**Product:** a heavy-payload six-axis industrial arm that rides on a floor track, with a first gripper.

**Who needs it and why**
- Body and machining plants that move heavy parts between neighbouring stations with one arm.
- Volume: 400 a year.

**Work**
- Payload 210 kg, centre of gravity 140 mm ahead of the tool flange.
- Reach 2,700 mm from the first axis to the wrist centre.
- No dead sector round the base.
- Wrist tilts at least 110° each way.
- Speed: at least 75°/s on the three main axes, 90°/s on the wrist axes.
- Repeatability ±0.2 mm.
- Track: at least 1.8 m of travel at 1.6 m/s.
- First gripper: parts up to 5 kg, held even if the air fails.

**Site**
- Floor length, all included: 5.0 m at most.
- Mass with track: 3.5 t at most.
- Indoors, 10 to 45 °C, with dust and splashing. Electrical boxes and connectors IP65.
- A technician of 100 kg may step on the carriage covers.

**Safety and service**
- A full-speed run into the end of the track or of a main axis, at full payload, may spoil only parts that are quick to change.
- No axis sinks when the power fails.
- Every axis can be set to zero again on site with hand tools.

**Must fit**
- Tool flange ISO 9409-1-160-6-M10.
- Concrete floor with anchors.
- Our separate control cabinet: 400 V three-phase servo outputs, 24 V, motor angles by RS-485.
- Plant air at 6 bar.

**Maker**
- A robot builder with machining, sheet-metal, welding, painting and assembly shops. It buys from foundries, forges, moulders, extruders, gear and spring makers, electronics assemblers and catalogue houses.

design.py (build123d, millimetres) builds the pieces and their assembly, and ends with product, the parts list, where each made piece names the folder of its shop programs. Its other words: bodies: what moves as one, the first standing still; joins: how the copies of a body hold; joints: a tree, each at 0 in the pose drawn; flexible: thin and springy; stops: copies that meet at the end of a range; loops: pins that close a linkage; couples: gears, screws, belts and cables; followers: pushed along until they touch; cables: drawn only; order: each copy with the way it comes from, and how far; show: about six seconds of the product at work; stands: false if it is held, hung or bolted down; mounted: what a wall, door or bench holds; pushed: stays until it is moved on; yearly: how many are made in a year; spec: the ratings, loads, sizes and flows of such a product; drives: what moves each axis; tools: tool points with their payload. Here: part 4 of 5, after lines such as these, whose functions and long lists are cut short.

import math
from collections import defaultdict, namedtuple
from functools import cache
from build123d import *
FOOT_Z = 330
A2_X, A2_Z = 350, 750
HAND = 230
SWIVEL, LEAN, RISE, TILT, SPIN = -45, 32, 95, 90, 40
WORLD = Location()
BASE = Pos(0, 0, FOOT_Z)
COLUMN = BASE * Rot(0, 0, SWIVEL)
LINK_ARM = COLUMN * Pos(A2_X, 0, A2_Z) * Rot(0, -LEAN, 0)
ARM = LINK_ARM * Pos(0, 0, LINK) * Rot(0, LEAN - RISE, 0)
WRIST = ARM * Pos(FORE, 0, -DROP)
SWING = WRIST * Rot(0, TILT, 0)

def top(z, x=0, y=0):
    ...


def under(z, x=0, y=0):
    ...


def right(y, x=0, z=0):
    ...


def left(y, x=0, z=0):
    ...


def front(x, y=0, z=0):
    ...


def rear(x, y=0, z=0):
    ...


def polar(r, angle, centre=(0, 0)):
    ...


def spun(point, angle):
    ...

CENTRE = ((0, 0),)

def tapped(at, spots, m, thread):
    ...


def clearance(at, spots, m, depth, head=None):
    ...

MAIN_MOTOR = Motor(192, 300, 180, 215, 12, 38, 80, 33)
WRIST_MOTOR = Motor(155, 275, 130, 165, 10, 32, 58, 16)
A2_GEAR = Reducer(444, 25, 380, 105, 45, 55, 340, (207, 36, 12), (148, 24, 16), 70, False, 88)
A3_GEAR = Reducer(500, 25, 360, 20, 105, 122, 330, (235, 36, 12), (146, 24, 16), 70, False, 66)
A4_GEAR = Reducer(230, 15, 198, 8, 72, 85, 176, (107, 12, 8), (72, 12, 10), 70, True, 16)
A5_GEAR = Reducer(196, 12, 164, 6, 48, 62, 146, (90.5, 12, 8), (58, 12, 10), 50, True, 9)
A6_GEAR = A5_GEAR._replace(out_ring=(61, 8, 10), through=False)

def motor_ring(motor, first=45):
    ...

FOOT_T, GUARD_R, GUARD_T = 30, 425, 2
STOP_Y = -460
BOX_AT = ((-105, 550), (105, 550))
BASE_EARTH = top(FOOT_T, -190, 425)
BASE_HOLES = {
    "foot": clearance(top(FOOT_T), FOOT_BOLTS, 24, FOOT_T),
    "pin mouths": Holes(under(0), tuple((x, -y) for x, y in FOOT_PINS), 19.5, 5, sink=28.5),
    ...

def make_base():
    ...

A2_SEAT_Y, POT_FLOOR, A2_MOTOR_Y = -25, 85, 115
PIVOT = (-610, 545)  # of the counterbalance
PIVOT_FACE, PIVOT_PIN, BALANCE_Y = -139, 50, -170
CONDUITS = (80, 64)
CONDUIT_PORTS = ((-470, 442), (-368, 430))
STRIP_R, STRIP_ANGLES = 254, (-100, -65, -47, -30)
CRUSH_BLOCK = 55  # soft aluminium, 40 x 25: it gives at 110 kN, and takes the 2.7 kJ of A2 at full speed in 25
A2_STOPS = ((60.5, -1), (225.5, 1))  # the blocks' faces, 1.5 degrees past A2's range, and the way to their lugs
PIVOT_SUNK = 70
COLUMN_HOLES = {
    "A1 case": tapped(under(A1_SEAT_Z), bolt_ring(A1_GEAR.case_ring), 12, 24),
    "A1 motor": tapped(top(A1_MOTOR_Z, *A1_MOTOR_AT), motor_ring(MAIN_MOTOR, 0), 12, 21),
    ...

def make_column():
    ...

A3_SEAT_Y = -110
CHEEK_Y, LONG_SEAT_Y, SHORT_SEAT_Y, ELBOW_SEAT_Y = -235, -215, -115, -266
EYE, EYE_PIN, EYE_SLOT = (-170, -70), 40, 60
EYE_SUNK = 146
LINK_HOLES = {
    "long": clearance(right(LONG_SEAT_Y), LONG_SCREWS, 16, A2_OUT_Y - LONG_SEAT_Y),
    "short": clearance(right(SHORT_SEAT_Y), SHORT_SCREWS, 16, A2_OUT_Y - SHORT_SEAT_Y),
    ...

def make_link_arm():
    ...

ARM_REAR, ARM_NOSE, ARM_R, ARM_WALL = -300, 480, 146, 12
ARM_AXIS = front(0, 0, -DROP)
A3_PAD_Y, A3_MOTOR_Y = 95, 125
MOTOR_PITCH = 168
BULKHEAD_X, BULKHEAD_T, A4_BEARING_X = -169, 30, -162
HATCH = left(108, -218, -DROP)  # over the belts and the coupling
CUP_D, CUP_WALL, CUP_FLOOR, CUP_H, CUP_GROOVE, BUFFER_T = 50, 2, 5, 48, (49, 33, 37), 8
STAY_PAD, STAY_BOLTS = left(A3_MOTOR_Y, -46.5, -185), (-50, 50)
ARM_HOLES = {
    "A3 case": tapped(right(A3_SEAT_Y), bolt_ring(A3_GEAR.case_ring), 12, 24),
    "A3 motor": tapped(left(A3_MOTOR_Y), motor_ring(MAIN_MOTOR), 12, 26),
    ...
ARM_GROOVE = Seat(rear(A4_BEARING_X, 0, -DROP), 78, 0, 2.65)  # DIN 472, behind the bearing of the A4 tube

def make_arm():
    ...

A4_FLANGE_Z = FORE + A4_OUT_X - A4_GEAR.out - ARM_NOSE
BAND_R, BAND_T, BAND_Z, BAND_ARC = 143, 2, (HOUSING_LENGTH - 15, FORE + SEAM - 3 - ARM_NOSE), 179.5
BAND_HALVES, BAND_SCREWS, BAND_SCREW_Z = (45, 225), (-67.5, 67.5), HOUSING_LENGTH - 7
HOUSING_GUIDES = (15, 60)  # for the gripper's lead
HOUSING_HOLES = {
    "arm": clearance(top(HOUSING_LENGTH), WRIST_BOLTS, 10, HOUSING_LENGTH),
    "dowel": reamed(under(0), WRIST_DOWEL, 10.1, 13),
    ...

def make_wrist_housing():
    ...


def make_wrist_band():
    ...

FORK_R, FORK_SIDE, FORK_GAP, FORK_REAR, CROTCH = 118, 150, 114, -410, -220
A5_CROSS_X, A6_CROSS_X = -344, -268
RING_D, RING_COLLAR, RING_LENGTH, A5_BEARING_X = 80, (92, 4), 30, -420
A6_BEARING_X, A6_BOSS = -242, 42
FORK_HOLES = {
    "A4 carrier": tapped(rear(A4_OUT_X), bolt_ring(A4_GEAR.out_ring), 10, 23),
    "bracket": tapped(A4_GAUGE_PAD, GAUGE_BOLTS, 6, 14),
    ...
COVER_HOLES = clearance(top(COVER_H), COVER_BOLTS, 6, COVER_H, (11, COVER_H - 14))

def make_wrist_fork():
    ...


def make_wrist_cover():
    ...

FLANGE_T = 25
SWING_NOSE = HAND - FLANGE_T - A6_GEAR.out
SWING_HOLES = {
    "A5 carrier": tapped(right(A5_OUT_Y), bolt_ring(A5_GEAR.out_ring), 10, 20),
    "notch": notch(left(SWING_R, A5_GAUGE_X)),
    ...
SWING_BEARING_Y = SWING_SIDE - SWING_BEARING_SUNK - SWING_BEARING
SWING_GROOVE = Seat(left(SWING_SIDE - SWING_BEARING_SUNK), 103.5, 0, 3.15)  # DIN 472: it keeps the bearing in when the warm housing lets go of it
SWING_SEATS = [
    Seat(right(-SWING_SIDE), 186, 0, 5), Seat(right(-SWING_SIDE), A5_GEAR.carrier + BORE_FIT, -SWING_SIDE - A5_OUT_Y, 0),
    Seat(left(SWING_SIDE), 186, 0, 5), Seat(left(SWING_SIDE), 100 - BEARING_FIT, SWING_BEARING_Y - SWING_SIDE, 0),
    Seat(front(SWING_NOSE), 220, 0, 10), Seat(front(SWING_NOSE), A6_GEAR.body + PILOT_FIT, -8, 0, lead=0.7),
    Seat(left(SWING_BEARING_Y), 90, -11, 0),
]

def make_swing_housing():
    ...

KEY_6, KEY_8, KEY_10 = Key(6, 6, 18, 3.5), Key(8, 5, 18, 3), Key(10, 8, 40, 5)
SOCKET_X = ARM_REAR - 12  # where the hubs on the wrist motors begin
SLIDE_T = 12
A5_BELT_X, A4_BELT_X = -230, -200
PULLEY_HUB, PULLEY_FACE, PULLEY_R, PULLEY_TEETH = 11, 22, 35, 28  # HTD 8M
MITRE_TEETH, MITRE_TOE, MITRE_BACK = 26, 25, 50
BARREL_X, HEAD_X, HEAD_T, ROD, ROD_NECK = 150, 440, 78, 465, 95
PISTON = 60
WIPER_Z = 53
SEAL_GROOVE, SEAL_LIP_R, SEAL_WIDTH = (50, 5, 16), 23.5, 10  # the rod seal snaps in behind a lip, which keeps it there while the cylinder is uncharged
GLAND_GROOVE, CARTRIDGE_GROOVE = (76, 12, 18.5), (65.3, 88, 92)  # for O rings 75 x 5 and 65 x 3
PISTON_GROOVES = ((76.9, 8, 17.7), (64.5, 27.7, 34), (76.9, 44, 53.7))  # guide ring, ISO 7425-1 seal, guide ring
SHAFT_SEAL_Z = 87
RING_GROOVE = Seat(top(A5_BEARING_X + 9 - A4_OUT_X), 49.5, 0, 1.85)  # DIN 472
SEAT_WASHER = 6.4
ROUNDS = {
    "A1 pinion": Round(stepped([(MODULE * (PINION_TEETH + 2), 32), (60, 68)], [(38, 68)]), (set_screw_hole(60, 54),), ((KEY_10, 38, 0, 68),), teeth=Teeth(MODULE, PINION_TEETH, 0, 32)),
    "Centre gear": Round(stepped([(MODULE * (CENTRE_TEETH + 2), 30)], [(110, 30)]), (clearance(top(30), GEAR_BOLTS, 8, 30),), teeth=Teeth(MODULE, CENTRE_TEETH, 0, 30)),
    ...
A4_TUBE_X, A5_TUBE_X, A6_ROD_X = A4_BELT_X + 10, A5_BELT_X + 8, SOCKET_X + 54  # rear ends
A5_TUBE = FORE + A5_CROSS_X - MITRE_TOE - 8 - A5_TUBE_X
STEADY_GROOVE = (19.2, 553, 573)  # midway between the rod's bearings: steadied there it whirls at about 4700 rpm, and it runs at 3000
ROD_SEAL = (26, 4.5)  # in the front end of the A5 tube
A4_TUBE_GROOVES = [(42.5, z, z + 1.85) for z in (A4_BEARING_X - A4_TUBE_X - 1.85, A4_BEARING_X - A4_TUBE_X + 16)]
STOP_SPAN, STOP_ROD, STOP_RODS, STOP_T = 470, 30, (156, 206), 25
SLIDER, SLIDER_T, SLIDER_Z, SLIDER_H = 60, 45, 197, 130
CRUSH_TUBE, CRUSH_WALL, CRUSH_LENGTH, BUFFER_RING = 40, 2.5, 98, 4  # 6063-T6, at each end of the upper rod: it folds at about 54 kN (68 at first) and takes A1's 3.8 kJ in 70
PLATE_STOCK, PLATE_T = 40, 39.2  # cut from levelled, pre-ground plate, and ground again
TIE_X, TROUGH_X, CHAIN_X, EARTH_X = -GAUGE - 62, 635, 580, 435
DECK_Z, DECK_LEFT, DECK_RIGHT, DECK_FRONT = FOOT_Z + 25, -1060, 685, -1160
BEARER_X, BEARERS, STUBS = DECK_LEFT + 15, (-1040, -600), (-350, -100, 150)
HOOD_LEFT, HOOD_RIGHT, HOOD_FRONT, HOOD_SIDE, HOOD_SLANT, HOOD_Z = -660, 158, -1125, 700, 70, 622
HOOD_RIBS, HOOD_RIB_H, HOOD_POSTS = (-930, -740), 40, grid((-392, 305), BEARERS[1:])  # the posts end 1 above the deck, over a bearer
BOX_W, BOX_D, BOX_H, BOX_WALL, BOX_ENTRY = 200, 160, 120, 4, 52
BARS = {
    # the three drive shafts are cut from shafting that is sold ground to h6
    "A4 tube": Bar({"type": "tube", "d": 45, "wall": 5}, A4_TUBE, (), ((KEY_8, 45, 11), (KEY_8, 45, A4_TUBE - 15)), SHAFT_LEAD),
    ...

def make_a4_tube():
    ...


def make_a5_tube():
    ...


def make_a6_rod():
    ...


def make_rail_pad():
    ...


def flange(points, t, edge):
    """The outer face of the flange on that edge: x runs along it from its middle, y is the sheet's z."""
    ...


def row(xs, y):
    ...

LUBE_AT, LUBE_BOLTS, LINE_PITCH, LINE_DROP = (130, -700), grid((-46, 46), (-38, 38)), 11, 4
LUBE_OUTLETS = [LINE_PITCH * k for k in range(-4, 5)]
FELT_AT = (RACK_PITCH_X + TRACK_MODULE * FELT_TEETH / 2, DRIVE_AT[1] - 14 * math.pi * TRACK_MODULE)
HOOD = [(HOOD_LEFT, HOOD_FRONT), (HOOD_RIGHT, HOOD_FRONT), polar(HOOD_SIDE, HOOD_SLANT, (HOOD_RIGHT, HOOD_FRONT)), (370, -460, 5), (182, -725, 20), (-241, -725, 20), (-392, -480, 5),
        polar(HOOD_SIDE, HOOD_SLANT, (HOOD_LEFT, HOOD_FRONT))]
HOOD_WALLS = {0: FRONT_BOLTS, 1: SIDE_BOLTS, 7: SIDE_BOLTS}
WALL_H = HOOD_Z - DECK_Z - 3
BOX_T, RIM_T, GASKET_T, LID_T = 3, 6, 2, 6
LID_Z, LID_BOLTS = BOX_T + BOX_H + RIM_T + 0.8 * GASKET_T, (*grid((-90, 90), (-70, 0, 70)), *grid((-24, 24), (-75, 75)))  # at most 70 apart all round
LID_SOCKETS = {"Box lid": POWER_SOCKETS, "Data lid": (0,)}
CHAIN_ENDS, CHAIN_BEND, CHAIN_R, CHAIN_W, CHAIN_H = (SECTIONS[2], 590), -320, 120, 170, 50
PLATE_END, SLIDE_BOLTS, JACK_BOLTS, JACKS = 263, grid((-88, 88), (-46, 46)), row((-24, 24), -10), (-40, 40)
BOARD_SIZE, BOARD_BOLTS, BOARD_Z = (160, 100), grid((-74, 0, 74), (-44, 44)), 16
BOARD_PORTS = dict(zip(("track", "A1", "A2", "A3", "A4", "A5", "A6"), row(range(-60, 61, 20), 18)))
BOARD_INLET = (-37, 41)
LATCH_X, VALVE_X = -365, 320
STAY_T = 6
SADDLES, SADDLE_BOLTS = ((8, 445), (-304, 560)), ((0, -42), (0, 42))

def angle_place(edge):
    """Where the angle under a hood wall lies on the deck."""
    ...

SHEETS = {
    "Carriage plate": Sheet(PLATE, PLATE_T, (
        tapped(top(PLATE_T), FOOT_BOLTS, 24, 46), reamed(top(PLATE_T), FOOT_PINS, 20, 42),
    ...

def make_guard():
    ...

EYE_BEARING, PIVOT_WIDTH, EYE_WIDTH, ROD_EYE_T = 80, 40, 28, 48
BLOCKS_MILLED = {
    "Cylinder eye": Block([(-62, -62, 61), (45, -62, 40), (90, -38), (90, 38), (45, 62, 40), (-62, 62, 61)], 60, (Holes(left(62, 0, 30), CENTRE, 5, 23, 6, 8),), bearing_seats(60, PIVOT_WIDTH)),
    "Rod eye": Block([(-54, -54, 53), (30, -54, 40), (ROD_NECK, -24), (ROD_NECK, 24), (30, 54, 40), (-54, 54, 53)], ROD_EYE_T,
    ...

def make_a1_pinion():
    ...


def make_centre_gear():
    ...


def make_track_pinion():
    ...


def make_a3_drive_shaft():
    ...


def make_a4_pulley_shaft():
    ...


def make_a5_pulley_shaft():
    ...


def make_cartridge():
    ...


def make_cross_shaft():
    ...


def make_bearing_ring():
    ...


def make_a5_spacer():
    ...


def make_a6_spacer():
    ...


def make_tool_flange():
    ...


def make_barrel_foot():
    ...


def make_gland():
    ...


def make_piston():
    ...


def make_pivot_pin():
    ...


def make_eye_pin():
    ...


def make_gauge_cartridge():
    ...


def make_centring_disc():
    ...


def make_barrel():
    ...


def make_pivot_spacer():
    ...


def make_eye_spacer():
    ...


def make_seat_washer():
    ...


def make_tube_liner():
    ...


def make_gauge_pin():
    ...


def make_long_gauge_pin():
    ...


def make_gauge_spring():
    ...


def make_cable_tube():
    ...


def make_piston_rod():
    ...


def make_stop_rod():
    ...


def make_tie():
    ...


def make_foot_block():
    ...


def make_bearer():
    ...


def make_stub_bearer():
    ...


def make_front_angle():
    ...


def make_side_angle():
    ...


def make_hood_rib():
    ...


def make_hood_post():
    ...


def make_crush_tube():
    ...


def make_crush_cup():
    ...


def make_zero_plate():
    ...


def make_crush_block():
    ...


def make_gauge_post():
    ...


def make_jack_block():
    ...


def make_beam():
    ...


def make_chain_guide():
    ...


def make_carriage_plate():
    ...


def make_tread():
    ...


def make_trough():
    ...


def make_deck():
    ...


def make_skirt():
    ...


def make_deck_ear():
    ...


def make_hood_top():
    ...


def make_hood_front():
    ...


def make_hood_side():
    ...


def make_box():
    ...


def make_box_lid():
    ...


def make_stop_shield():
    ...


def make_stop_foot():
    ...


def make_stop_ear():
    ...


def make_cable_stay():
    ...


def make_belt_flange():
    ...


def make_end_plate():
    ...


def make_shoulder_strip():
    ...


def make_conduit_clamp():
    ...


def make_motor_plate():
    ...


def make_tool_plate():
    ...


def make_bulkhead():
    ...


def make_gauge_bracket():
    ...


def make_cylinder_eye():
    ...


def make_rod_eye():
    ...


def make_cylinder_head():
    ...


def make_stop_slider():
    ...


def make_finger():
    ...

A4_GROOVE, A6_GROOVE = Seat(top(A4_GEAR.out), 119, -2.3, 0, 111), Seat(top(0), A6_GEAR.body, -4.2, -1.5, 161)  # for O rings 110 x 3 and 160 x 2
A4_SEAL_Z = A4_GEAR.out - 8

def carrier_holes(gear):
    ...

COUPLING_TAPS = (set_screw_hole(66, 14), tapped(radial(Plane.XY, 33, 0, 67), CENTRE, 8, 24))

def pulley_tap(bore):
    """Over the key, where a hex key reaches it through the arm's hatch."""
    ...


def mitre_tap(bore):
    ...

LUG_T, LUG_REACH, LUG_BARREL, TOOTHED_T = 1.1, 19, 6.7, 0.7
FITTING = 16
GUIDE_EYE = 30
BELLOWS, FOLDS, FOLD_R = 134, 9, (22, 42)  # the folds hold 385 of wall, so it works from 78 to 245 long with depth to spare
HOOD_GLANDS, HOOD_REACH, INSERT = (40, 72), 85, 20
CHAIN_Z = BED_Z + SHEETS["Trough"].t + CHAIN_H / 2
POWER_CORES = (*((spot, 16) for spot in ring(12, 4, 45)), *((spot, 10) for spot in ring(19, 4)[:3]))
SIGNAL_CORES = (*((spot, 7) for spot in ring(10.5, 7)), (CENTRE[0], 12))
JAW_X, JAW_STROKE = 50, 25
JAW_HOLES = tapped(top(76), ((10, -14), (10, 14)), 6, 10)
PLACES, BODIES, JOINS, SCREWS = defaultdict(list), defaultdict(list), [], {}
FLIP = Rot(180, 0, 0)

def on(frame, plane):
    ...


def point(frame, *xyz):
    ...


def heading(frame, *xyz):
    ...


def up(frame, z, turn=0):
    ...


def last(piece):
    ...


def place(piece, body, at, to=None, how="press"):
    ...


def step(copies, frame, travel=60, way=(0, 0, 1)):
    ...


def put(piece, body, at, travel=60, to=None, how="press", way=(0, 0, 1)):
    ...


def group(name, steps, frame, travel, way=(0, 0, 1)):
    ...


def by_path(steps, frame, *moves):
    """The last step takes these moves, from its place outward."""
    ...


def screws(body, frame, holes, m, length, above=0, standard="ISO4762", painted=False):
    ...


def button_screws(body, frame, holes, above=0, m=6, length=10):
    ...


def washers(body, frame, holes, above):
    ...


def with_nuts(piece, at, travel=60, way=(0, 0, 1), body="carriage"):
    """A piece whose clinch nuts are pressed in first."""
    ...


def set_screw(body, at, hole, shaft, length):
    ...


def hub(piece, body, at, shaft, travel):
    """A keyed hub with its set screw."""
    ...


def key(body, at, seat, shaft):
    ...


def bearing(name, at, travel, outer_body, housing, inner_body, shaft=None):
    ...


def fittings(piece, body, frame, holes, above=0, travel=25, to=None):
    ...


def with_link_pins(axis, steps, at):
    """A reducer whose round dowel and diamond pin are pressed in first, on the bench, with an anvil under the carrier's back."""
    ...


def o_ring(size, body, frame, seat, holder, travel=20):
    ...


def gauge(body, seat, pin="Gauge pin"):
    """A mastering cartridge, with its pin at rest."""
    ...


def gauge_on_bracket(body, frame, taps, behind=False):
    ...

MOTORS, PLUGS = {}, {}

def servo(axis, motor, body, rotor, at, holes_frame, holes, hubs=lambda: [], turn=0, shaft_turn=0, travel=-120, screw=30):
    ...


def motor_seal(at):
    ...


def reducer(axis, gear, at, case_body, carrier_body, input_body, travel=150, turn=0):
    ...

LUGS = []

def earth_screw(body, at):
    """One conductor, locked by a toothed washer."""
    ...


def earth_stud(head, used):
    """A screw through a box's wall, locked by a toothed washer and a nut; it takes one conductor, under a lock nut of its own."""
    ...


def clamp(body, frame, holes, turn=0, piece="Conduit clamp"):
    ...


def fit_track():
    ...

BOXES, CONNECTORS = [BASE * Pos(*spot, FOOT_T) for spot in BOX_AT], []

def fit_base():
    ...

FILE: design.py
def fit_stop():
    shield, foot = on(BASE, right(STOP_Y - 25)), on(BASE, top(FOOT_T, 0, STOP_Y))
    steps = put("Stop shield", "carriage", shield) + put("Stop foot", "carriage", foot, 60, "Stop shield-1", "weld", (0, 1, 0))
    steps += put("Stop ear", "carriage", [on(BASE, front(x, STOP_Y)) for x in (-STOP_SPAN / 2 - STOP_T, STOP_SPAN / 2)], 60, "Stop shield-1", "weld", (1, 0, 0))
    steps += put("Zero plate", "carriage", up(shield, STOP_T), 20) + button_screws("carriage", shield, SHEETS["Stop shield"].holes[0], 3, length=12)
    steps = fittings("Dowel 12x30", "carriage", BASE, BASE_HOLES["stop dowels"], -16, to="Base-1") + group("stop housing", steps, BASE, 100)
    steps += screws("carriage", BASE, BASE_HOLES["stop"], 16, 45, 20)
    slider = put("Stop slider", "trailing stop", on(BASE, front(-SLIDER / 2, STOP_Y, SLIDER_Z))) + put("Stop rod", "carriage", [on(BASE, front(-STOP_SPAN / 2, STOP_Y, z)) for z in STOP_RODS], 300)
    ends = front(STOP_SPAN / 2, STOP_Y, STOP_RODS[1]), rear(-STOP_SPAN / 2, STOP_Y, STOP_RODS[1])
    for outward in ends:
        at = up(on(BASE, outward), -BUFFER_RING - CRUSH_LENGTH)
        tube = put("Crush tube", "carriage", at)
        for end in (at * FLIP, up(at, CRUSH_LENGTH)):
            tube += put("Buffer ring", "carriage", end, 20, [last("Crush tube"), "Stop rod-2"])
        slider += group(last("Crush tube").lower(), tube, at, 120)
    steps += group("stop slider", slider, BASE, 60, (0, 1, 0))
    for outward in ends:
        steps += screws("carriage", BASE, clearance(outward, tuple((0, (z - STOP_RODS[1]) * outward.y_dir.Z) for z in STOP_RODS), 12, STOP_T), 12, 45, STOP_T)
    return steps


def fit_boxes():
    steps, (entry, strap, earths) = earth_screw("carriage", up(on(BASE, BASE_EARTH), 0, 180)), BARS["Box"].holes
    for at, (name, xs) in zip(BOXES, LID_SOCKETS.items()):
        walls, cover, holes, data = up(at, BOX_T), up(at, LID_Z), SHEETS[name].holes, at is BOXES[1]
        inside = put("Box floor", "carriage", at) + put("Box", "carriage", walls, 20, last("Box floor"), "weld") + put("Box rim", "carriage", up(walls, BOX_H), 20, last("Box"), "weld")
        if data:
            inside += put("Standoff", "carriage", [at * Pos(*spot) for spot in BOARD_BOLTS], -20, last("Box floor"))
        inside += put("Data grommet" if data else "Grommet", "carriage", on(walls, entry.at), 20, last("Box"), "snap")
        inside += earth_stud(up(on(walls, strap.at), -BOX_WALL, 180) * FLIP, not data)
        for spot in earths.spots:
            inside += earth_stud(up(on(walls, earths.at) * Pos(*spot), 0, -90), spot[0] in xs)
        steps += group(last("Box").lower(), inside, at, 100) + screws("carriage", at, SHEETS["Box floor"].holes[0], 8, 16)
        if data:
            steps += put("Resolver board", "carriage", up(at, BOARD_Z), 130) + screws("carriage", at, clearance(top(BOARD_Z + 1.6), BOARD_BOLTS, 3, 2), 3, 8)
        plugs = put(name, "carriage", cover)
        for x in xs:
            CONNECTORS.append(cover * Pos(x, 0, LID_T))
            plugs += put("Harness connector" if x == xs[-1] else "Power connector", "carriage", CONNECTORS[-1], 30)
        steps += put("Box gasket", "carriage", up(cover, -GASKET_T), 20) + group(name.lower(), plugs + button_screws("carriage", cover, holes[1], 4, 4, 8), at, 30)
        steps += button_screws("carriage", cover, holes[0], 0, 4, 12)
    return steps


# ---- A2 and the link arm
A2_AT, A2_MOTOR = on(COLUMN, right(A2_SEAT_Y, A2_X, A2_Z)), on(COLUMN, right(A2_MOTOR_Y, A2_X, A2_Z))


def link_screws(name, length):
    return fittings("Seat washer", "link arm", LINK_ARM, LINK_HOLES[name], -SEAT_WASHER) + screws("link arm", LINK_ARM, LINK_HOLES[name], 16, length, painted=True)


def fit_shoulder():
    steps = with_link_pins("A2", reducer("A2", A2_GEAR, A2_AT, "column", "link arm", "A2 rotor", turn=LEAN), A2_AT)
    steps += screws("column", COLUMN, COLUMN_HOLES["A2 case"], 12, 45, A2_GEAR.thick, painted=True)
    steps += fittings("Oil plug", "column", COLUMN, COLUMN_HOLES["A2 oil"]) + servo("A2", MAIN_MOTOR, "column", "A2 rotor", A2_MOTOR, COLUMN, COLUMN_HOLES["A2 motor"], lambda: motor_seal(A2_MOTOR), 90)
    steps += put("Shoulder strip", "column", on(COLUMN, COLUMN_HOLES["strip"].at)) + washers("column", COLUMN, COLUMN_HOLES["strip"], 10)
    steps += button_screws("column", COLUMN, COLUMN_HOLES["strip"], 11.6, 6, 20)
    for angle, way in A2_STOPS:
        at = up(on(COLUMN, COLUMN_HOLES["crush blocks"].at), 0, angle) * right(max(way, 0) * CRUSH_BLOCK, STRIP_R, 12.5).location
        steps += put("Crush block", "column", at, 30, way=(0, 1, 0)) + screws("column", at, BARS["Crush block"].holes[0], 6, 35, -0.2, "ISO10642")
    link = put("Link arm", "link arm", LINK_ARM) + gauge_on_bracket("link arm", LINK_ARM, LINK_HOLES["bracket"], True) + gauge("link arm", on(LINK_ARM, LINK_HOLES["gauge"].at), "Long gauge pin")
    return steps + group("link arm", link, A2_AT, 100) + link_screws("long", 160) + link_screws("short", 60) + clamp("link arm", LINK_ARM, LINK_HOLES["clamp"])


# ---- wrist
FOREARM = on(ARM, ARM_AXIS)
HOUSING, A4_AT = up(FOREARM, ARM_NOSE), up(FOREARM, ARM_NOSE + A4_FLANGE_Z)
A5_AT, A6_AT = on(WRIST, left(-FORK_SIDE - A5_GEAR.thick)), on(SWING, front(SWING_NOSE))
TOOL = up(on(SWING, front(HAND)), 0, SPIN - 90)
CROSS = {"A5 cross shaft": up(on(WRIST, right(0, A5_CROSS_X)), 0, 180 / MITRE_TEETH), "A6 cross shaft": up(on(WRIST, left(0, A6_CROSS_X)), 0, 180 / MITRE_TEETH), "A6 centre shaft": on(WRIST, left(0))}
BELT_PLANE = FORK_SIDE + 11 + PULLEY_HUB + PULLEY_FACE


def end_screw(body, face, washer="End washer"):
    return put(washer, body, face, 20) + button_screws(body, face, clearance(top(2.5), CENTRE, 6, 3), length=16)


def shaft_pulley(body, face):
    return put("Pulley", body, face * FLIP, -40)


def shaft_mitre(body, apex):
    return put("Mitre gear", body, apex, -30) + end_screw(body, up(apex, MITRE_TOE) * FLIP)


def cartridge(body, holes):
    apex, at = CROSS[body], up(on(WRIST, holes.at), -99)
    shaft, housing = up(apex, MITRE_TOE + 0.5), f"Cartridge-{len(PLACES['Cartridge']) + 1}"
    sleeve = put("Cartridge", "fork", at) + put("Shaft seal 25", "fork", up(at, SHAFT_SEAL_Z), 30, housing) + put("O ring 65x3", "fork", up(at, sum(CARTRIDGE_GROOVE[1:]) / 2), -100, housing)
    steps = put("Cross shaft", body, shaft) + bearing("6004", at, -50, "fork", housing, body, last("Cross shaft")) + group(housing.lower(), sleeve, at, 150)
    steps += bearing("6004", up(at, 97), 60, "fork", housing, body, last("Cross shaft")) + put("Shim", body, up(at, -1), -40) + put("Shim", body, up(at, 109), 40)
    for seat in ROUNDS["Cross shaft"].seats:
        steps += key(body, shaft, seat, last("Cross shaft"))
    return group(body, steps + shaft_mitre(body, apex), at, 150) + screws("fork", WRIST, holes, 6, 20, 10) + shaft_pulley(body, up(apex, BELT_PLANE))

def fit_wrist():
    rod, tube, outer = up(FOREARM, A6_ROD_X), up(FOREARM, A5_TUBE_X), up(FOREARM, A4_TUBE_X)
    apex = on(WRIST, rear(A5_CROSS_X))
    shafts = put("A5 tube", "A5 shaft", tube) + put("Shaft seal 20", "A5 shaft", up(tube, A5_TUBE - ROD_SEAL[1]), 20, "A5 tube-1")
    holder = up(A4_AT, A4_GEAR.out)
    shafts += put("Shaft circlip 30", "A5 shaft", on(WRIST, rear(A5_BEARING_X)), -60, "A5 tube-1", "snap")
    housed = put("Bearing ring", "fork", holder) + bearing("6906", on(WRIST, front(A5_BEARING_X)), 40, "fork", "Bearing ring-1", "A5 shaft", "A5 tube-1")
    shafts += group("bearing ring", housed + put("Circlip 47", "fork", on(holder, RING_GROOVE.at), 30, "Bearing ring-1", "snap"), holder, 90)
    shafts += put("A5 spacer", "A5 shaft", on(holder, RING_GROOVE.at), 80) + key("A5 shaft", tube, BARS["A5 tube"].seats[1], "A5 tube-1")
    shafts += put("Hollow mitre gear", "A5 shaft", apex, -50) + set_screw("A5 shaft", apex, mitre_tap(30), 30, 8)
    shafts += bearing("6804", up(apex, MITRE_TOE), -20, "A5 shaft", "Hollow mitre gear-1", "A6 shaft", "A6 rod-1")
    shafts += group("A6 rod", put("A6 rod", "A6 shaft", rod) + put("Steady ring", "A6 shaft", up(rod, STEADY_GROOVE[1] + 0.1), 30, "A6 rod-1", "snap", (1, 0, 0)), rod, -1160)
    shafts += put("A6 spacer", "A6 shaft", up(apex, MITRE_TOE) * FLIP, 90) + key("A6 shaft", rod, BARS["A6 rod"].seats[1], "A6 rod-1")
    apex = on(WRIST, rear(A6_CROSS_X))
    shafts += put("Mitre gear", "A6 shaft", apex, -40) + set_screw("A6 shaft", apex, mitre_tap(20), 20, 8)
    steps = put("Wrist housing", "arm", HOUSING) + reducer("A4", A4_GEAR, A4_AT, "arm", "fork", "A4 shaft", -200) + screws("arm", HOUSING, HOUSING_HOLES["A4 case"], 8, 35, A4_GEAR.thick)
    steps += put("Shaft seal 30", "fork", up(A4_AT, A4_SEAL_Z), 30, "A4 carrier-1") + o_ring("110x3", "fork", A4_AT, A4_GROOVE, "A4 carrier-1")
    steps += fittings("Washer M10", "arm", HOUSING, HOUSING_HOLES["arm"]) + screws("arm", HOUSING, HOUSING_HOLES["arm"], 10, 160, 2, "ISO4017")  # captive behind the fork
    fork = put("Wrist fork", "fork", WRIST) + bearing("6804", on(WRIST, front(A6_BEARING_X)), -220, "fork", "Wrist fork-1", "A6 shaft", "A6 rod-1")
    steps += group("inner shafts", shafts, FOREARM, 1020) + group("fork", fork, WRIST, 230, (1, 0, 0)) + screws("fork", A4_AT, carrier_holes(A4_GEAR), 10, 100)
    shaft = put("A4 tube", "A4 shaft", outer) + key("A4 shaft", outer, BARS["A4 tube"].seats[1], "A4 tube-1")
    steps += group("outer shaft", shaft + put("Shaft circlip 45", "A4 shaft", up(outer, A4_TUBE_GROOVES[1][1]), -60, "A4 tube-1", "snap"), FOREARM, -900)
    swing = put("Swing housing", "swing", SWING) + put("Shaft seal 70", "swing", up(on(SWING, SWING_SEATS[6].at), SWING_SEATS[6].floor), 40, "Swing housing-1")
    swing += bearing("61914", on(SWING, left(SWING_BEARING_Y)), 30, "swing", "Swing housing-1", "fork") + put("Circlip 100", "swing", on(SWING, SWING_GROOVE.at), 30, "Swing housing-1", "snap")
    swing += gauge_on_bracket("swing", SWING, SWING_HOLES["bracket"])
    steps += group("swing housing", swing, WRIST, 260, (1, 0, 0)) + reducer("A5", A5_GEAR, A5_AT, "fork", "swing", "A5 input", -80, TILT)
    steps += screws("fork", WRIST, FORK_HOLES["A5 case"], 8, 30, A5_GEAR.thick) + screws("swing", A5_AT, carrier_holes(A5_GEAR), 10, 70) + shaft_pulley("A5 input", on(WRIST, right(-BELT_PLANE)))
    for body in CROSS:
        steps += cartridge(body, FORK_HOLES[body.removesuffix(" shaft")])
    for belt, face in (("A5 belt", left(-BELT_PLANE, A5_CROSS_X)), ("A6 belt", right(BELT_PLANE, A6_CROSS_X))):
        holes = FORK_HOLES[belt.replace("belt", "roller")]
        steps += put(belt, "fork", on(WRIST, face), -30) + fittings("Belt roller", "fork", WRIST, holes) + screws("fork", WRIST, holes, 8, 50, 35)
    for body, apex in {"A5 input": on(WRIST, right(0)), **CROSS}.items():
        steps += end_screw(body, up(apex, BELT_PLANE), "Belt flange")
    for face in (right(-FORK_SIDE), left(FORK_SIDE)):
        steps += put("Wrist cover", "fork", on(WRIST, face)) + screws("fork", on(WRIST, face), COVER_HOLES, 6, 25, painted=True)
    drive = reducer("A6", A6_GEAR, A6_AT, "swing", "flange", "A6 input", turn=SPIN) + shaft_mitre("A6 input", on(SWING, front(0))) + o_ring("160x2", "swing", A6_AT, A6_GROOVE, "A6 case-1", -130)
    steps += group("A6 reducer", drive, A6_AT, 150) + screws("swing", SWING, SWING_HOLES["A6 case"], 8, 30, A6_GEAR.thick)
    steps += put("Tool flange", "flange", up(TOOL, -FLANGE_T - 4)) + screws("flange", up(TOOL, -FLANGE_T - 4), ROUNDS["Tool flange"].holes[0], 10, 30)
    steps += fittings("Oil plug", "fork", WRIST, FORK_HOLES["oil"]) + fittings("Oil plug", "swing", SWING, SWING_HOLES["oil"]) + gauge("fork", on(WRIST, FORK_HOLES["gauge"].at))
    for z in HOUSING_GUIDES:
        steps += fittings("Lead guide", "arm", HOUSING, HOUSING_HOLES[f"guide {z}"])
    return steps + fittings("Lead guide", "fork", WRIST, FORK_HOLES["guides"])


# ---- arm and A3
A3_AT, A3_MOTOR = on(ARM, right(A3_SEAT_Y)), on(ARM, right(A3_MOTOR_Y))
WRIST_MOTORS = {axis: FOREARM * Pos(0, k * MOTOR_PITCH, ARM_REAR - 20 - abs(k) * SLIDE_T) for axis, k in (("A6", 0), ("A4", 1), ("A5", -1))}


def fit_arm():
    steps = put("Arm", "arm", ARM) + fittings("Dowel 10x24", "arm", ARM, ARM_HOLES["wrist dowel"], -13, to="Arm-1") + group("wrist", fit_wrist(), FOREARM, 850)
    for half in BAND_HALVES:
        steps += put("Wrist band", "arm", up(HOUSING, 0, half), 160, way=(1, 0, 0))
        for a in BAND_SCREWS:
            steps += screws("arm", HOUSING, HOUSING_HOLES[f"band {half + a}"], 4, 12, BAND_T, "ISO7380", painted=True)
    steps += gauge_on_bracket("fork", WRIST, FORK_HOLES["bracket"])
    steps += bearing("6009", up(FOREARM, A4_BEARING_X), -160, "arm", None, "A4 shaft", "A4 tube-1") + put("Circlip 75", "arm", on(ARM, ARM_GROOVE.at), 160, "Arm-1", "snap")
    steps += put("Shaft circlip 45", "A4 shaft", on(ARM, ARM_GROOVE.at), 160, "A4 tube-1", "snap")
    for axis, x, tube_x, size, inner in (("A4", A4_BELT_X, A4_TUBE_X, "6906", "A5 tube"), ("A5", A5_BELT_X, A5_TUBE_X, "6804", "A6 rod")):
        steps += key(f"{axis} shaft", up(FOREARM, tube_x), BARS[f"{axis} tube"].seats[0], f"{axis} tube-1") + put(f"{axis} tube pulley", f"{axis} shaft", up(FOREARM, x), -140)
        d = BARS[f"{axis} tube"].section["d"]
        steps += set_screw(f"{axis} shaft", up(FOREARM, x), pulley_tap(d), d + 2 * (KEY_8.height - KEY_8.sunk), 6 if axis == "A4" else 12)
        steps += bearing(size, up(FOREARM, x), -120, f"{axis} shaft", f"{axis} tube pulley-1", f"{inner[:2]} shaft", f"{inner}-1")
        steps += put("Motor belt", "arm", up(FOREARM, x, 90 if axis == "A4" else -90), -130)
    plate = on(ARM, ARM_HOLES["plate"].at)
    steps += key("A6 shaft", up(FOREARM, A6_ROD_X), BARS["A6 rod"].seats[0], "A6 rod-1") + fittings("Dowel 10x24", "arm", ARM, ARM_HOLES["plate dowels"], -13, to="Arm-1")
    steps += put("Motor plate", "arm", plate) + screws("arm", ARM, ARM_HOLES["plate"], 8, 35, 19.8, "ISO10642")
    for half in (0, 180):
        slide, jack = up(plate, 20, half) * Pos(0, MOTOR_PITCH), on(up(plate, 0, half), left(PLATE_END))
        steps += put("Motor slide", "arm", slide) + put("Jack plate", "arm", jack, 20)
        steps += screws("arm", jack, SHEETS["Jack plate"].holes[0], 6, 20) + screws("arm", jack, SHEETS["Jack plate"].holes[1], 6, 35)
    steps += washers("arm", plate, SHEETS["Motor plate"].holes[5], SLIDE_T) + screws("arm", plate, SHEETS["Motor plate"].holes[5], 8, 30, SLIDE_T + 1.6)
    for axis, at in WRIST_MOTORS.items():
        body, belt_x = "A6 shaft" if axis == "A6" else f"{axis} rotor", A4_BELT_X if axis == "A4" else A5_BELT_X
        face = up(at, 8 + belt_x + PULLEY_FACE - SOCKET_X + SLIDE_T)
        hubs = lambda: (put("Coupling", body, up(at, 8)) + set_screw(body, up(at, 8), COUPLING_TAPS[0], 32, 16) if axis == "A6" else
                        hub(f"{axis} pulley shaft", body, up(at, 8), 32, 60) + key(body, up(at, 8), ROUNDS[f"{axis} pulley shaft"].seats[0], f"{axis} pulley shaft-1")
                        + shaft_pulley(body, face) + end_screw(body, face))
        steps += servo(axis, WRIST_MOTOR, "arm", body, at, at, tapped(under(0), motor_ring(WRIST_MOTOR), 10, 20), hubs, -90, travel=-180, screw=30 if axis == "A6" else 25)
    steps += set_screw("A6 shaft", up(WRIST_MOTORS["A6"], 8), COUPLING_TAPS[1], 20 + 2 * (KEY_6.height - KEY_6.sunk), 16)
    steps += put("Arm hatch", "arm", on(ARM, HATCH), 20) + button_screws("arm", ARM, ARM_HOLES["hatch"], 3, length=12) + fittings("Oil plug", "arm", ARM, ARM_HOLES["sight"], -1.5)
    steps += with_link_pins("A3", reducer("A3", A3_GEAR, A3_AT, "arm", "link arm", "A3 rotor", turn=LEAN - RISE), A3_AT)
    steps += screws("arm", ARM, ARM_HOLES["A3 case"], 12, 45, A3_GEAR.thick, painted=True)
    shaft = up(A3_MOTOR, 10)
    steps += servo("A3", MAIN_MOTOR, "arm", "A3 rotor", A3_MOTOR, ARM, ARM_HOLES["A3 motor"],
                   lambda: hub("A3 drive shaft", "A3 rotor", shaft, 38, 80) + key("A3 rotor", shaft, ROUNDS["A3 drive shaft"].seats[0], "A3 drive shaft-1"), turn=-90, travel=-290, screw=35)
    for k in (0, 1):
        tap = ARM_HOLES[f"buffer {k}"]
        steps += fittings("Crush cup", "arm", ARM, tap) + button_screws("arm", ARM, tap, CUP_FLOOR, 10, 25) + fittings("Buffer 56", "arm", ARM, tap, CUP_H, to=last("Crush cup"))
    steps += clamp("arm", ARM, ARM_HOLES["clamp"], 180)
    stay = up(ARM, STAY_PAD.origin.Z - 32)
    steps += put("Cable stay", "arm", stay, way=(0, 1, 0)) + screws("arm", ARM, ARM_HOLES["stay"], 8, 20, STAY_T)
    steps += put("Hose saddle", "arm", [stay * Pos(*spot, STAY_T) for spot in SADDLES]) + button_screws("arm", stay, SHEETS["Cable stay"].holes[1], 3)
    return group("arm", steps, A3_AT, -120) + link_screws("elbow", 60)


# ---- counterbalance
# Oil on the rod side, 90 bar with the link upright and 113 bar with it level, pulls with 34 to 43 kN on a lever of up to 184.
# Of the 11800 N m that weight and payload ask of A2 at most, it leaves the drive under 5400 in every pose.
EYE_AT = Vector(spun(EYE, LEAN)) + Vector(A2_X, A2_Z) - Vector(PIVOT)
CYLINDER = COLUMN * Pos(PIVOT[0], BALANCE_Y, PIVOT[1]) * Rot(0, -math.degrees(math.atan2(EYE_AT.Y, EYE_AT.X)), 0)


def eye_bearing(name, piece, at, width, spacer, body, pin_body):
    t = BLOCKS_MILLED[piece].t
    steps = bearing(name, up(at, (t - width) / 2), 70, body, f"{piece}-1", pin_body) + put("Circlip", body, up(at, (t + width) / 2), 30, f"{piece}-1", "snap")
    for way in (1, -1):
        steps += put(spacer, pin_body, up(at, (t + way * width) / 2) * Rot(90 - 90 * way, 0, 0), 30)
    return steps + fittings("Grease nipple", body, at, BLOCKS_MILLED[piece].holes[0])


def fit_counterbalance():
    axis, holes = on(CYLINDER, front(0)), BLOCKS_MILLED["Cylinder head"].holes
    head, gland, rod = up(axis, HEAD_X), up(axis, HEAD_X + HEAD_T - 30), up(axis, EYE_AT.length - ROD_NECK - ROD)
    eye, rod_eye = on(CYLINDER, right(30)), up(on(CYLINDER, right(ROD_EYE_T / 2, EYE_AT.length)), 0, 180)
    steps = put("Barrel", "cylinder", up(axis, BARREL_X)) + put("Barrel foot", "cylinder", up(axis, BARREL_X - 60), -30, "Barrel-1", "weld")
    steps += put("Cylinder eye", "cylinder", eye, -30, "Barrel foot-1", "weld", (1, 0, 0)) + put("Cylinder head", "cylinder", head, 30, "Barrel-1", "weld")
    steps += eye_bearing("5010", "Cylinder eye", eye, PIVOT_WIDTH, "Pivot spacer", "cylinder", "column")
    piston = put("Piston rod", "rod", rod) + put("Rod stud", "rod", up(rod, 30), -40) + put("Piston", "rod", up(rod, -PISTON), -40)
    piston += put("Piston seal", "rod", up(rod, PISTON_GROOVES[1][1] + 0.15 - PISTON), -50, "Piston-1")
    piston += put("Guide ring", "rod", [up(rod, z + 0.1 - PISTON) for _, z, _ in PISTON_GROOVES[::2]], 90, "Piston-1", "snap", (1, 0, 0))
    cap = put("Gland", "cylinder", gland) + put("O ring", "cylinder", up(gland, 15.25), -30, "Gland-1") + put("Rod seal", "cylinder", up(gland, SEAL_GROOVE[2] - SEAL_WIDTH), -20, "Gland-1")
    cap += put("Wiper", "cylinder", up(gland, WIPER_Z), 20, "Gland-1")
    boot = up(gland, 46)
    bellows = put("Bellows", "cylinder", boot, to="Gland-1") + put("Ear clamp 69", "cylinder", up(boot, 3), -20, "Bellows-1", "crimp")
    bellows += put("Ear clamp 45", "cylinder", up(boot, BELLOWS - 9), 20, "Bellows-1", "crimp")
    steps += group("piston", piston, axis, 300) + group("gland", cap, axis, 300) + screws("cylinder", head, holes[0], 8, 30, 16) + group("bellows", bellows, axis, 260)
    steps += put("Rod stud", "rod", up(rod, ROD + 30)) + put("Rod eye", "rod", rod_eye, -40, way=(1, 0, 0)) + eye_bearing("2208", "Rod eye", rod_eye, EYE_WIDTH, "Eye spacer", "rod", "link arm")
    for piece, port in zip(("Accumulator", "Filling valve", "Pressure gauge", "Filling valve", "Bursting plug"), holes[1:]):  # oil goes in at the side, air comes out at the top
        steps += fittings(piece, "cylinder", head, port)
    steps += fittings("Breather", "cylinder", PLACES["Barrel foot"][0], ROUNDS["Barrel foot"].holes[0])
    steps = group("counterbalance", steps, COLUMN, -500, (0, 1, 0))
    steps[-1]["turn"] = {"at": point(CYLINDER, 0, 0, 0), "axis": heading(COLUMN, 0, 1, 0), "angle": 8.7}
    steps += put("Pivot pin", "column", on(COLUMN, right(PIVOT_FACE + PIVOT_SUNK, *PIVOT)), 150) + screws("column", COLUMN, COLUMN_HOLES["keeper"], 10, 30, -11, "ISO4026")
    steps += put("Eye pin", "link arm", on(LINK_ARM, right(CHEEK_Y + EYE_SUNK, *EYE)), 160)
    return steps + by_path(screws("link arm", LINK_ARM, LINK_HOLES["keeper"], 10, 30, -14, "ISO4026"), LINK_ARM, LINK_HOLES["keeper"].at.z_dir * 55, (0, -400, 0))


# ---- gripper and carriage covers
def fit_gripper():
    holes, face = SHEETS["Tool plate"].holes, up(TOOL, 15)
    jaws = {"jaw": face * Pos(10 + JAW_X, 0), "counter jaw": up(face * Pos(10 - JAW_X, 0), 0, 180)}
    plate = put("Tool plate", "flange", TOOL) + put("Centring disc", "flange", up(TOOL, -8), -30, "Tool plate-1") + fittings("Lead guide", "flange", TOOL, holes[4])
    steps = put("Dowel 10x24", "flange", TOOL * Pos(80, 0, -11), 30, "Tool flange-1") + group("tool plate", plate, TOOL, 60) + screws("flange", TOOL, holes[0], 10, 30)
    steps += [step([place("Gripper body", "flange", face), *(place("Gripper jaw", body, at) for body, at in jaws.items())], TOOL)] + screws("flange", TOOL, holes[2], 8, 25, 14)
    for body, at in jaws.items():
        steps += put("Finger", body, on(at, right(25, 0, 76)), way=(0, 1, 0)) + screws(body, at, JAW_HOLES, 6, 20, 14)
    return steps + put("Valve block", "flange", face) + screws("flange", TOOL, holes[3], 6, 20, 8)


def fit_covers():
    deck, hood, steps = Pos(0, 0, DECK_Z), Pos(0, 0, HOOD_Z), []
    for piece, y in (*(("Bearer", y) for y in BEARERS), *(("Stub bearer", y) for y in STUBS)):
        at = front(BEARER_X, y, (FOOT_Z + DECK_Z) / 2).location
        steps += put(piece, "carriage", at, -1600) + screws("carriage", at, BARS[piece].holes[0], 8, 40, -0.2, "ISO10642")
    holes = SHEETS["Deck"].holes
    steps += with_nuts("Deck", deck, 200) + button_screws("carriage", deck, holes[0]) + put("Skirt", "carriage", on(deck, holes[1].at)) + button_screws("carriage", deck, holes[1], 2)
    steps += put("Deck ear", "carriage", on(deck, holes[3].at)) + button_screws("carriage", deck, holes[3], 2)
    for edge in HOOD_WALLS:
        steps += with_nuts("Side angle" if edge else "Front angle", on(deck, angle_place(edge)), way=(0, 1, 0))
    steps += button_screws("carriage", deck, holes[2], 4, length=12)
    walls = [on(hood, flange(HOOD, 3, edge)) * Pos(0, -WALL_H) for edge in HOOD_WALLS]
    for wall, (edge, bolts) in zip(walls, HOOD_WALLS.items()):
        steps += with_nuts("Hood side" if edge else "Hood front", wall) + button_screws("carriage", wall, clearance(top(2), row(bolts, 18), 6, 2))
        steps += button_screws("carriage", wall, SHEETS["Hood side" if edge else "Hood front"].holes[-1])
    cover, welded = with_nuts("Hood top", hood, 40), []
    for y in HOOD_RIBS:
        at = front(HOOD_LEFT + 4 + (y - HOOD_FRONT) / math.tan(math.radians(HOOD_SLANT)), y, HOOD_Z - HOOD_RIB_H / 2).location
        welded += put("Hood rib", "carriage", at, -60, "Hood top-1", "weld", (0, 1, 0))
    welded += put("Hood post", "carriage", [Pos(x, y, DECK_Z + 4) for x, y in HOOD_POSTS], -60, "Hood top-1", "weld")
    cover[0]["steps"][1:1] = welded  # before the nuts
    steps += by_path(cover, hood, (0, 0, 200), (0, -60, 100), (0, -1000, 0))  # the posts clear the walls, and the rear corner the drum
    for taps in SHEETS["Hood top"].holes:
        steps += button_screws("carriage", hood, taps, 2)
    holes = SHEETS["Hood front"].holes
    return steps + put("Service socket", "carriage", walls[0] * Pos(*holes[1].spots[0], 2)) + button_screws("carriage", walls[0], holes[2], 4, 4, 8)


ORDER = fit_track() + fit_base() + fit_boxes() + fit_shoulder() + fit_arm() + fit_counterbalance() + fit_gripper() + fit_covers()

# ---------------------------------------------------------------- cables
FRAMES = {"track": WORLD, "carriage": BASE, "column": COLUMN, "link arm": LINK_ARM, "arm": ARM, "fork": WRIST, "flange": TOOL}


def way(body, *stations):
    """Stations (x, y, z) or (x, y, z, direction) in a body's frame."""
    return [(body, Vector(point(FRAMES[body], *s[:3])), Vector(heading(FRAMES[body], *s[3])) if s[3:] else None) for s in stations]


def through(body, at, x, y, z, direction):
    """One station in the frame of a plug or guide."""
    return [(body, Vector(point(at, x, y, z)), Vector(heading(at, *direction)))]


def into(body, plug):
    return through(body, plug, 0, 0, 46, (0, 0, -1))


def at_lug(body, lug, sense=-1):
    return through(body, lug, LUG_REACH, 0, LUG_BARREL / 2, (sense, 0, 0))


def aimed(stations):
    runs = [(b[1] - a[1]).normalized() for a, b in zip(stations, stations[1:])]
    return [(body, p, (before + after).normalized() if aim is None else aim) for (body, p, aim), before, after in zip(stations, [runs[0], *runs], [*runs, runs[-1]])]


def coil(body, centre, start, pitch, turns, r):
    """Stations of a helix along x, which begins and ends on the side toward the axis."""
    inward = math.degrees(math.atan2(*centre[::-1])) + 180
    return way(body, *[(start + pitch * k / 4, *polar(r, inward + 90 * k, centre), (pitch, *polar(2 * math.pi * r, inward + 90 * k + 90))) for k in range(4 * turns + 1)])


def strand(bundle, u, v):
    """One cable of a bundle, at (u, v) of its section."""
    side, stations = Vector(1, 0, 0), []
    for body, p, aim in bundle:
        if stations and (axis := stations[-1][2].cross(aim)).length > 1e-6:
            side = side.rotate(Axis((0, 0, 0), axis), stations[-1][2].get_angle(aim))
        stations.append((body, p + side * u + aim.cross(side) * v, aim))
    return stations


def cable(d, stations, finish="black rubber"):
    return {"d": d, "finish": finish, "through": [[body, [round(v, 2) for v in p], [round(v, 4) for v in aim]] for body, p, aim in aimed(stations)]}


UP, DOWN, LEFT, RIGHT, BACK = (0, 0, 1), (0, 0, -1), (0, 1, 0), (0, -1, 0), (-1, 0, 0)
# Two bundles run from the boxes through the base, up the hollow of A1, and in conduits through the link arm to the arm.
POWER = aimed(
    way("carriage", (-105, 490, 96, RIGHT), (-105, 420, 97, RIGHT), (-48, 295, 70), (-22, 105, 66, RIGHT), (-14.5, 0, 135, UP))
    + way("column", (-14.5, 0, 408, UP), (-105, -20, 475, BACK), (-200, 10, 455), (-300, 72, 432, BACK), (CONDUIT_PORTS[0][0], -10, CONDUIT_PORTS[0][1], RIGHT),
          (-465, -200, 425), (-250, -420, 398), (20, -385, 425), (205, -345, 560), (255, -315, 735))
    + way("link arm", (-38, -287, 190, UP), (-40, -320, 600), (-35, -375, 1030))
    + way("arm", (55, -415, 160), (205, -400, 345), (360, -300, 385), (373, -30, 204, LEFT), (373, 30, 204, LEFT), (395, 250, 120), (400, 430, -10), (310, 480, -110), (SADDLES[0][0] + 25, SADDLES[0][1], -185, BACK),
          (SADDLES[0][0] - 25, SADDLES[0][1], -185, BACK), (*SADDLES[1], -185, BACK), (-500, 585, -180), (-590, 490, -165), (-590, 330, -110, RIGHT)))
SIGNAL = aimed(
    way("carriage", (105, 480, 96, RIGHT), (105, 420, 97, RIGHT), (48, 295, 70), (26, 105, 66, RIGHT), (24.5, 0, 135, UP))
    + way("column", (24.5, 0, 415, UP), (-105, -25, 525, BACK), (-200, -10, 490), (-300, 24, 432, BACK), (CONDUIT_PORTS[1][0], -35, CONDUIT_PORTS[1][1], RIGHT),
          (-360, -170, 412), (-190, -335, 385), (60, -315, 385), (275, -320, 500), (335, -305, 735))
    + way("link arm", (46, -287, 190, UP), (44, -320, 600), (42, -365, 1030))
    + way("arm", (-20, -345, 95), (120, -345, 235), (270, -240, 260), (289, -30, 204, LEFT), (289, 30, 204, LEFT), (190, 170, 185), (-100, 230, 170), (-400, 320, 60), (-490, 330, -20)))
GUARD_PORT, TUBE_TOP, PAST_MOTOR, CONDUIT_START, CONDUIT_END, STAY_START = 2, 6, 7, 9, 23, 26  # stations along the bundles
BRANCHES = {  # where the power lead and the resolver lead of a motor leave their bundles, and how they go on
    "track": ("carriage", GUARD_PORT, [(-200, 295, 105), (-350, 0, 110), (-215, -275, 110), (-110, -385, 110, RIGHT), (-175, -458, 110, BACK), (-250, -460, 105, BACK), (-318, -540, 115)],
              [(20, 350, 135), (-215, 280, 135), (-350, 0, 130), (-215, -290, 88), (-110, -385, 88, RIGHT), (-175, -458, 88, BACK), (-250, -460, 85, BACK), (-318, -540, 88)]),
    "A1": ("column", PAST_MOTOR, [(-260, 40, 545), (-345, 170, 610), (-315, 235, 650)], [(-250, 30, 575), (-330, 170, 660), (-280, 275, 670)]),
    "A2": ("column", TUBE_TOP, [(10, 40, 520), (28, 170, 600), (25, 300, 670), (90, 368, 720)], [(40, 50, 520), (42, 170, 585), (10, 300, 690), (90, 368, 765)]),
    "A3": ("arm", CONDUIT_END, [(480, 230, 150), (505, 420, 90), (400, 500, 30), (280, 395, 24)], [(340, 220, 90), (300, 360, -15)]),
    **{axis: ("arm", None, [], []) for axis in WRIST_MOTORS},
}
CABLES = [cable(d, bundle[CONDUIT_START:CONDUIT_END]) for d, bundle in zip(CONDUITS, (POWER, SIGNAL))] + [cable(52, POWER[STAY_START:])]
MOTOR_POLES = ((0, -10), (0, 40), (1, -10), (1, 40), (2, -10), (2, 15), (2, 40))  # each motor's connector, and its place along the insert
for (axis, (body, leaves, power, signal)), (core, d), (pair, _), (k, y) in zip(BRANCHES.items(), POWER_CORES, SIGNAL_CORES, MOTOR_POLES):
    CABLES.append(cable(d, through("carriage", CONNECTORS[k], 0, y, -INSERT, DOWN) + strand(POWER, *core)[:leaves] + way(body, *power) + into(body, PLUGS[axis][0])))
    start = way("carriage", (BOX_AT[1][0] + BOARD_PORTS[axis][0], BOX_AT[1][1] + BOARD_PORTS[axis][1], FOOT_T + BOARD_Z + 1.6, UP))
    CABLES.append(cable(7, start + strand(SIGNAL, *pair)[:leaves] + way(body, *signal) + into(body, PLUGS[axis][1]), "grey plastic"))
BED_LUG, BASE_LUG, STRAP_LUG, *SOCKET_LUGS = LUGS
# Side by side in the chain: four main motor cables, one for the wrist's motors, earth, data and air.
CHAIN_LEADS = [*[(16, "orange plastic")] * 5, (8, "green plastic"), (10, "grey plastic"), (10, "blue plastic")]
for k, (d, finish) in enumerate(CHAIN_LEADS):
    x, upper, z = CHAIN_X + 19 * (3.5 - k), CHAIN_Z + 2 * CHAIN_R - FOOT_Z, HOOD_GLANDS[k % 2]
    fixed = through("track", PLACES["Track socket"][-1 - k // 2], 0, HOOD_REACH, z, LEFT) + way("track", (x, 1250, CHAIN_Z, RIGHT), (x, CHAIN_BEND, CHAIN_Z, RIGHT))
    moving = way("carriage", (x, CHAIN_BEND - CHAIN_R, upper - CHAIN_R, UP), (x, CHAIN_BEND, upper, LEFT), (x, CHAIN_ENDS[1] + 40, upper, LEFT), (280, 930 - 19 * k, 130 + z, BACK))
    CABLES.append(cable(d, fixed + moving + through("carriage", CONNECTORS[k // 2], 0, HOOD_REACH, z, RIGHT), finish))
# Grease lines, steel tube 6 x 1: four to each rail, the outermost to the nearest block, and one to the felt pinion.
LINE_Z = -PLATE_T - LINE_DROP

for side in (-1, 1):
    ports = sorted((at for at in PLACES["Grease fitting"][:-1] if at.position.X * side > 0), key=lambda at: -at.position.Y)
    for k, port in enumerate(ports):
        lane, x = side * (LUBE_AT[0] + LINE_PITCH * k), LUBE_AT[0] + LUBE_OUTLETS[4 + k if side > 0 else 3 - k]
        y = -535 - LINE_PITCH * k
        across = [(x, y - 25, LINE_Z, LEFT), (x - 25, y, LINE_Z, BACK), (lane + 25, y, LINE_Z, BACK), (lane, y + 25, LINE_Z, LEFT)] * (side < 0)
        run = way("carriage", (x, LUBE_AT[1], -12, DOWN), (x, LUBE_AT[1] + 30, LINE_Z, LEFT), *across, (lane, port.position.Y - 50, LINE_Z, LEFT), (lane + 50 * side, port.position.Y, port.position.Z - FOOT_Z, (side, 0, 0)))
        CABLES.append(cable(6, run + through("carriage", port, 0, 0, FITTING, DOWN), "zinc steel"))
FELT_LINE = LUBE_AT[0] + LUBE_OUTLETS[-1]
CABLES.append(cable(6, way("carriage", (FELT_LINE, LUBE_AT[1], -12, DOWN), (FELT_LINE, LUBE_AT[1] - 30, LINE_Z, RIGHT), (FELT_LINE, FELT_AT[1] + 90, LINE_Z, RIGHT))
                    + through("carriage", PLACES["Grease fitting"][-1], 0, 0, FITTING, DOWN), "zinc steel"))
EYES = [through(body, at, 0, 0, GUIDE_EYE, (1, 0, 0)) for body, at in zip(("arm", "arm", "fork", "fork", "flange"), PLACES["Lead guide"])]
RESERVE = coil("fork", polar(235, 48), -518, 22, 7, 40)  # 1850 of lead from eye to eye; wound round the collar at 350 degrees of A4 it needs 1000
CABLES += [
    # protective earth, 10 mm2, each in a ring lug on a stud or screw of its own: from the connectors to their boxes, on to the base, and from the track's sockets to the bed
    *[cable(6, through("carriage", at, 0, 52, -INSERT, DOWN) + at_lug("carriage", lug), "green plastic") for at, lug in zip(CONNECTORS, SOCKET_LUGS)],
    cable(6, at_lug("carriage", STRAP_LUG, 1) + way("carriage", (-212, 461, 63, BACK), (-236, 443, 49)) + at_lug("carriage", BASE_LUG), "green plastic"),
    cable(6, through("track", PLACES["Track socket"][1], 0, HOOD_REACH, HOOD_GLANDS[1] + 7, LEFT) + way("track", (490, 1500, 135, BACK), (440, 1495, 85, DOWN)) + at_lug("track", BED_LUG), "green plastic"),
    cable(5, through("carriage", CONNECTORS[3], 0, 45, -INSERT, DOWN) + way("carriage", (BOX_AT[1][0] + BOARD_INLET[0], BOX_AT[1][1] + BOARD_INLET[1], FOOT_T + BOARD_Z + 1.6, DOWN)), "grey plastic"),
    # hybrid lead, air and 24 V, to the valve block; it runs in eyes on the wrist housing, the fork and the tool plate
    cable(12, through("carriage", CONNECTORS[3], 0, 0, -INSERT, DOWN) + SIGNAL[:CONDUIT_END] + way("arm", (350, 130, 150)) + EYES[0] + EYES[1] + RESERVE + EYES[2] + EYES[3]
          + way("fork", (-165, 205, 135), (-200, 250, 20)) + EYES[4] + way("flange", (VALVE_X + 110, 5, 8, UP), (VALVE_X + 35, 0, 45, BACK))),
    # the gripper's two air hoses in their spiral wrap
    cable(20, way("flange", (VALVE_X, -55, 50, RIGHT), (410, -110, 55), (450, 20, 60), (425, 140, 60), (365, 225, 60), (245, 228, 60), (170, 140, 55), (95, 52, 45, RIGHT)), "light grey plastic"),
]


if __name__ == "__main__":
    def copies(piece, shape):
        return [shape.moved(at) for at in PLACES[piece]]

    assembly = Compound(children=[
        *copies("Base", make_base()),  # Base
        *copies("Column", make_column()),  # Column
        *copies("Link arm", make_link_arm()),  # Link arm
        *copies("Arm", make_arm()),  # Arm
        *copies("Wrist housing", make_wrist_housing()),  # Wrist housing
        *copies("Wrist fork", make_wrist_fork()),  # Wrist fork
        *copies("Wrist cover", make_wrist_cover()),  # Wrist cover
        *copies("Swing housing", make_swing_housing()),  # Swing housing
        *copies("Motor plate", make_motor_plate()),  # Motor plate
        *copies("Cartridge", make_cartridge()),  # Cartridge
        *copies("Cable tube", make_cable_tube()),  # Cable tube
        *copies("Tool plate", make_tool_plate()),  # Tool plate
        *copies("Finger", make_finger()),  # Finger
        *copies("A1 pinion", make_a1_pinion()),  # A1 pinion
        *copies("Centre gear", make_centre_gear()),  # Centre gear
        *copies("Track pinion", make_track_pinion()),  # Track pinion
        *copies("A3 drive shaft", make_a3_drive_shaft()),  # A3 drive shaft
        *copies("A4 pulley shaft", make_a4_pulley_shaft()),  # A4 pulley shaft
        *copies("A5 pulley shaft", make_a5_pulley_shaft()),  # A5 pulley shaft
        *copies("Cross shaft", make_cross_shaft()),  # Cross shaft
        *copies("Tool flange", make_tool_flange()),  # Tool flange
        *copies("Pivot pin", make_pivot_pin()),  # Pivot pin
        *copies("Eye pin", make_eye_pin()),  # Eye pin
        *copies("A4 tube", make_a4_tube()),  # A4 tube
        *copies("A5 tube", make_a5_tube()),  # A5 tube
        *copies("A6 rod", make_a6_rod()),  # A6 rod
        *copies("A5 spacer", make_a5_spacer()),  # A5 spacer
        *copies("A6 spacer", make_a6_spacer()),  # A6 spacer
        *copies("Bearing ring", make_bearing_ring()),  # Bearing ring
        *copies("Piston", make_piston()),  # Piston
        *copies("Gland", make_gland()),  # Gland
        *copies("Piston rod", make_piston_rod()),  # Piston rod
        *copies("Stop rod", make_stop_rod()),  # Stop rod
        *copies("Stop slider", make_stop_slider()),  # Stop slider
        *copies("Gauge cartridge", make_gauge_cartridge()),  # Gauge cartridge
        *copies("Barrel", make_barrel()),  # Barrel
        *copies("Barrel foot", make_barrel_foot()),  # Barrel foot
        *copies("Cylinder eye", make_cylinder_eye()),  # Cylinder eye
        *copies("Cylinder head", make_cylinder_head()),  # Cylinder head
        *copies("Rod eye", make_rod_eye()),  # Rod eye
        *copies("End plate", make_end_plate()),  # End plate
        *copies("Stop shield", make_stop_shield()),  # Stop shield
        *copies("Stop foot", make_stop_foot()),  # Stop foot
        *copies("Stop ear", make_stop_ear()),  # Stop ear
        *copies("Beam", make_beam()),  # Beam
        *copies("Tie", make_tie()),  # Tie
        *copies("Foot block", make_foot_block()),  # Foot block
        *copies("Carriage plate", make_carriage_plate()),  # Carriage plate
        *copies("Tread", make_tread()),  # Tread
        *copies("Trough", make_trough()),  # Trough
        *copies("Bearer", make_bearer()),  # Bearer
        *copies("Stub bearer", make_stub_bearer()),  # Stub bearer
        *copies("Deck", make_deck()),  # Deck
        *copies("Skirt", make_skirt()),  # Skirt
        *copies("Deck ear", make_deck_ear()),  # Deck ear
        *copies("Front angle", make_front_angle()),  # Front angle
        *copies("Side angle", make_side_angle()),  # Side angle
        *copies("Hood rib", make_hood_rib()),  # Hood rib
        *copies("Hood post", make_hood_post()),  # Hood post
        *copies("Hood top", make_hood_top()),  # Hood top
        *copies("Hood front", make_hood_front()),  # Hood front
        *copies("Hood side", make_hood_side()),  # Hood side
        *copies("Guard", make_guard()),  # Guard
        *copies("Wrist band", make_wrist_band()),  # Wrist band
        *copies("Box", make_box()),  # Box
        *copies("Box lid", make_box_lid()),  # Box lid
        *copies("Cable stay", make_cable_stay()),  # Cable stay
        *copies("Belt flange", make_belt_flange()),  # Belt flange
        *copies("Shoulder strip", make_shoulder_strip()),  # Shoulder strip
        *copies("Conduit clamp", make_conduit_clamp()),  # Conduit clamp
        *copies("Centring disc", make_centring_disc()),  # Centring disc
        *copies("Pivot spacer", make_pivot_spacer()),  # Pivot spacer
        *copies("Eye spacer", make_eye_spacer()),  # Eye spacer
        *copies("Seat washer", make_seat_washer()),  # Seat washer
        *copies("Tube liner", make_tube_liner()),  # Tube liner
        *copies("Gauge pin", make_gauge_pin()),  # Gauge pin
        *copies("Long gauge pin", make_long_gauge_pin()),  # Long gauge pin
        *copies("Gauge spring", make_gauge_spring()),  # Gauge spring
        *copies("Gauge bracket", make_gauge_bracket()),  # Gauge bracket
        *copies("Gauge post", make_gauge_post()),  # Gauge post
        *copies("Crush tube", make_crush_tube()),  # Crush tube
        *copies("Crush cup", make_crush_cup()),  # Crush cup
        *copies("Zero plate", make_zero_plate()),  # Zero plate
        *copies("Crush block", make_crush_block()),  # Crush block
        *copies("Jack block", make_jack_block()),  # Jack block
        *copies("Rail pad", make_rail_pad()),  # Rail pad
        *copies("Bulkhead", make_bulkhead()),  # Bulkhead
        *copies("Chain guide", make_chain_guide()),  # Chain guide
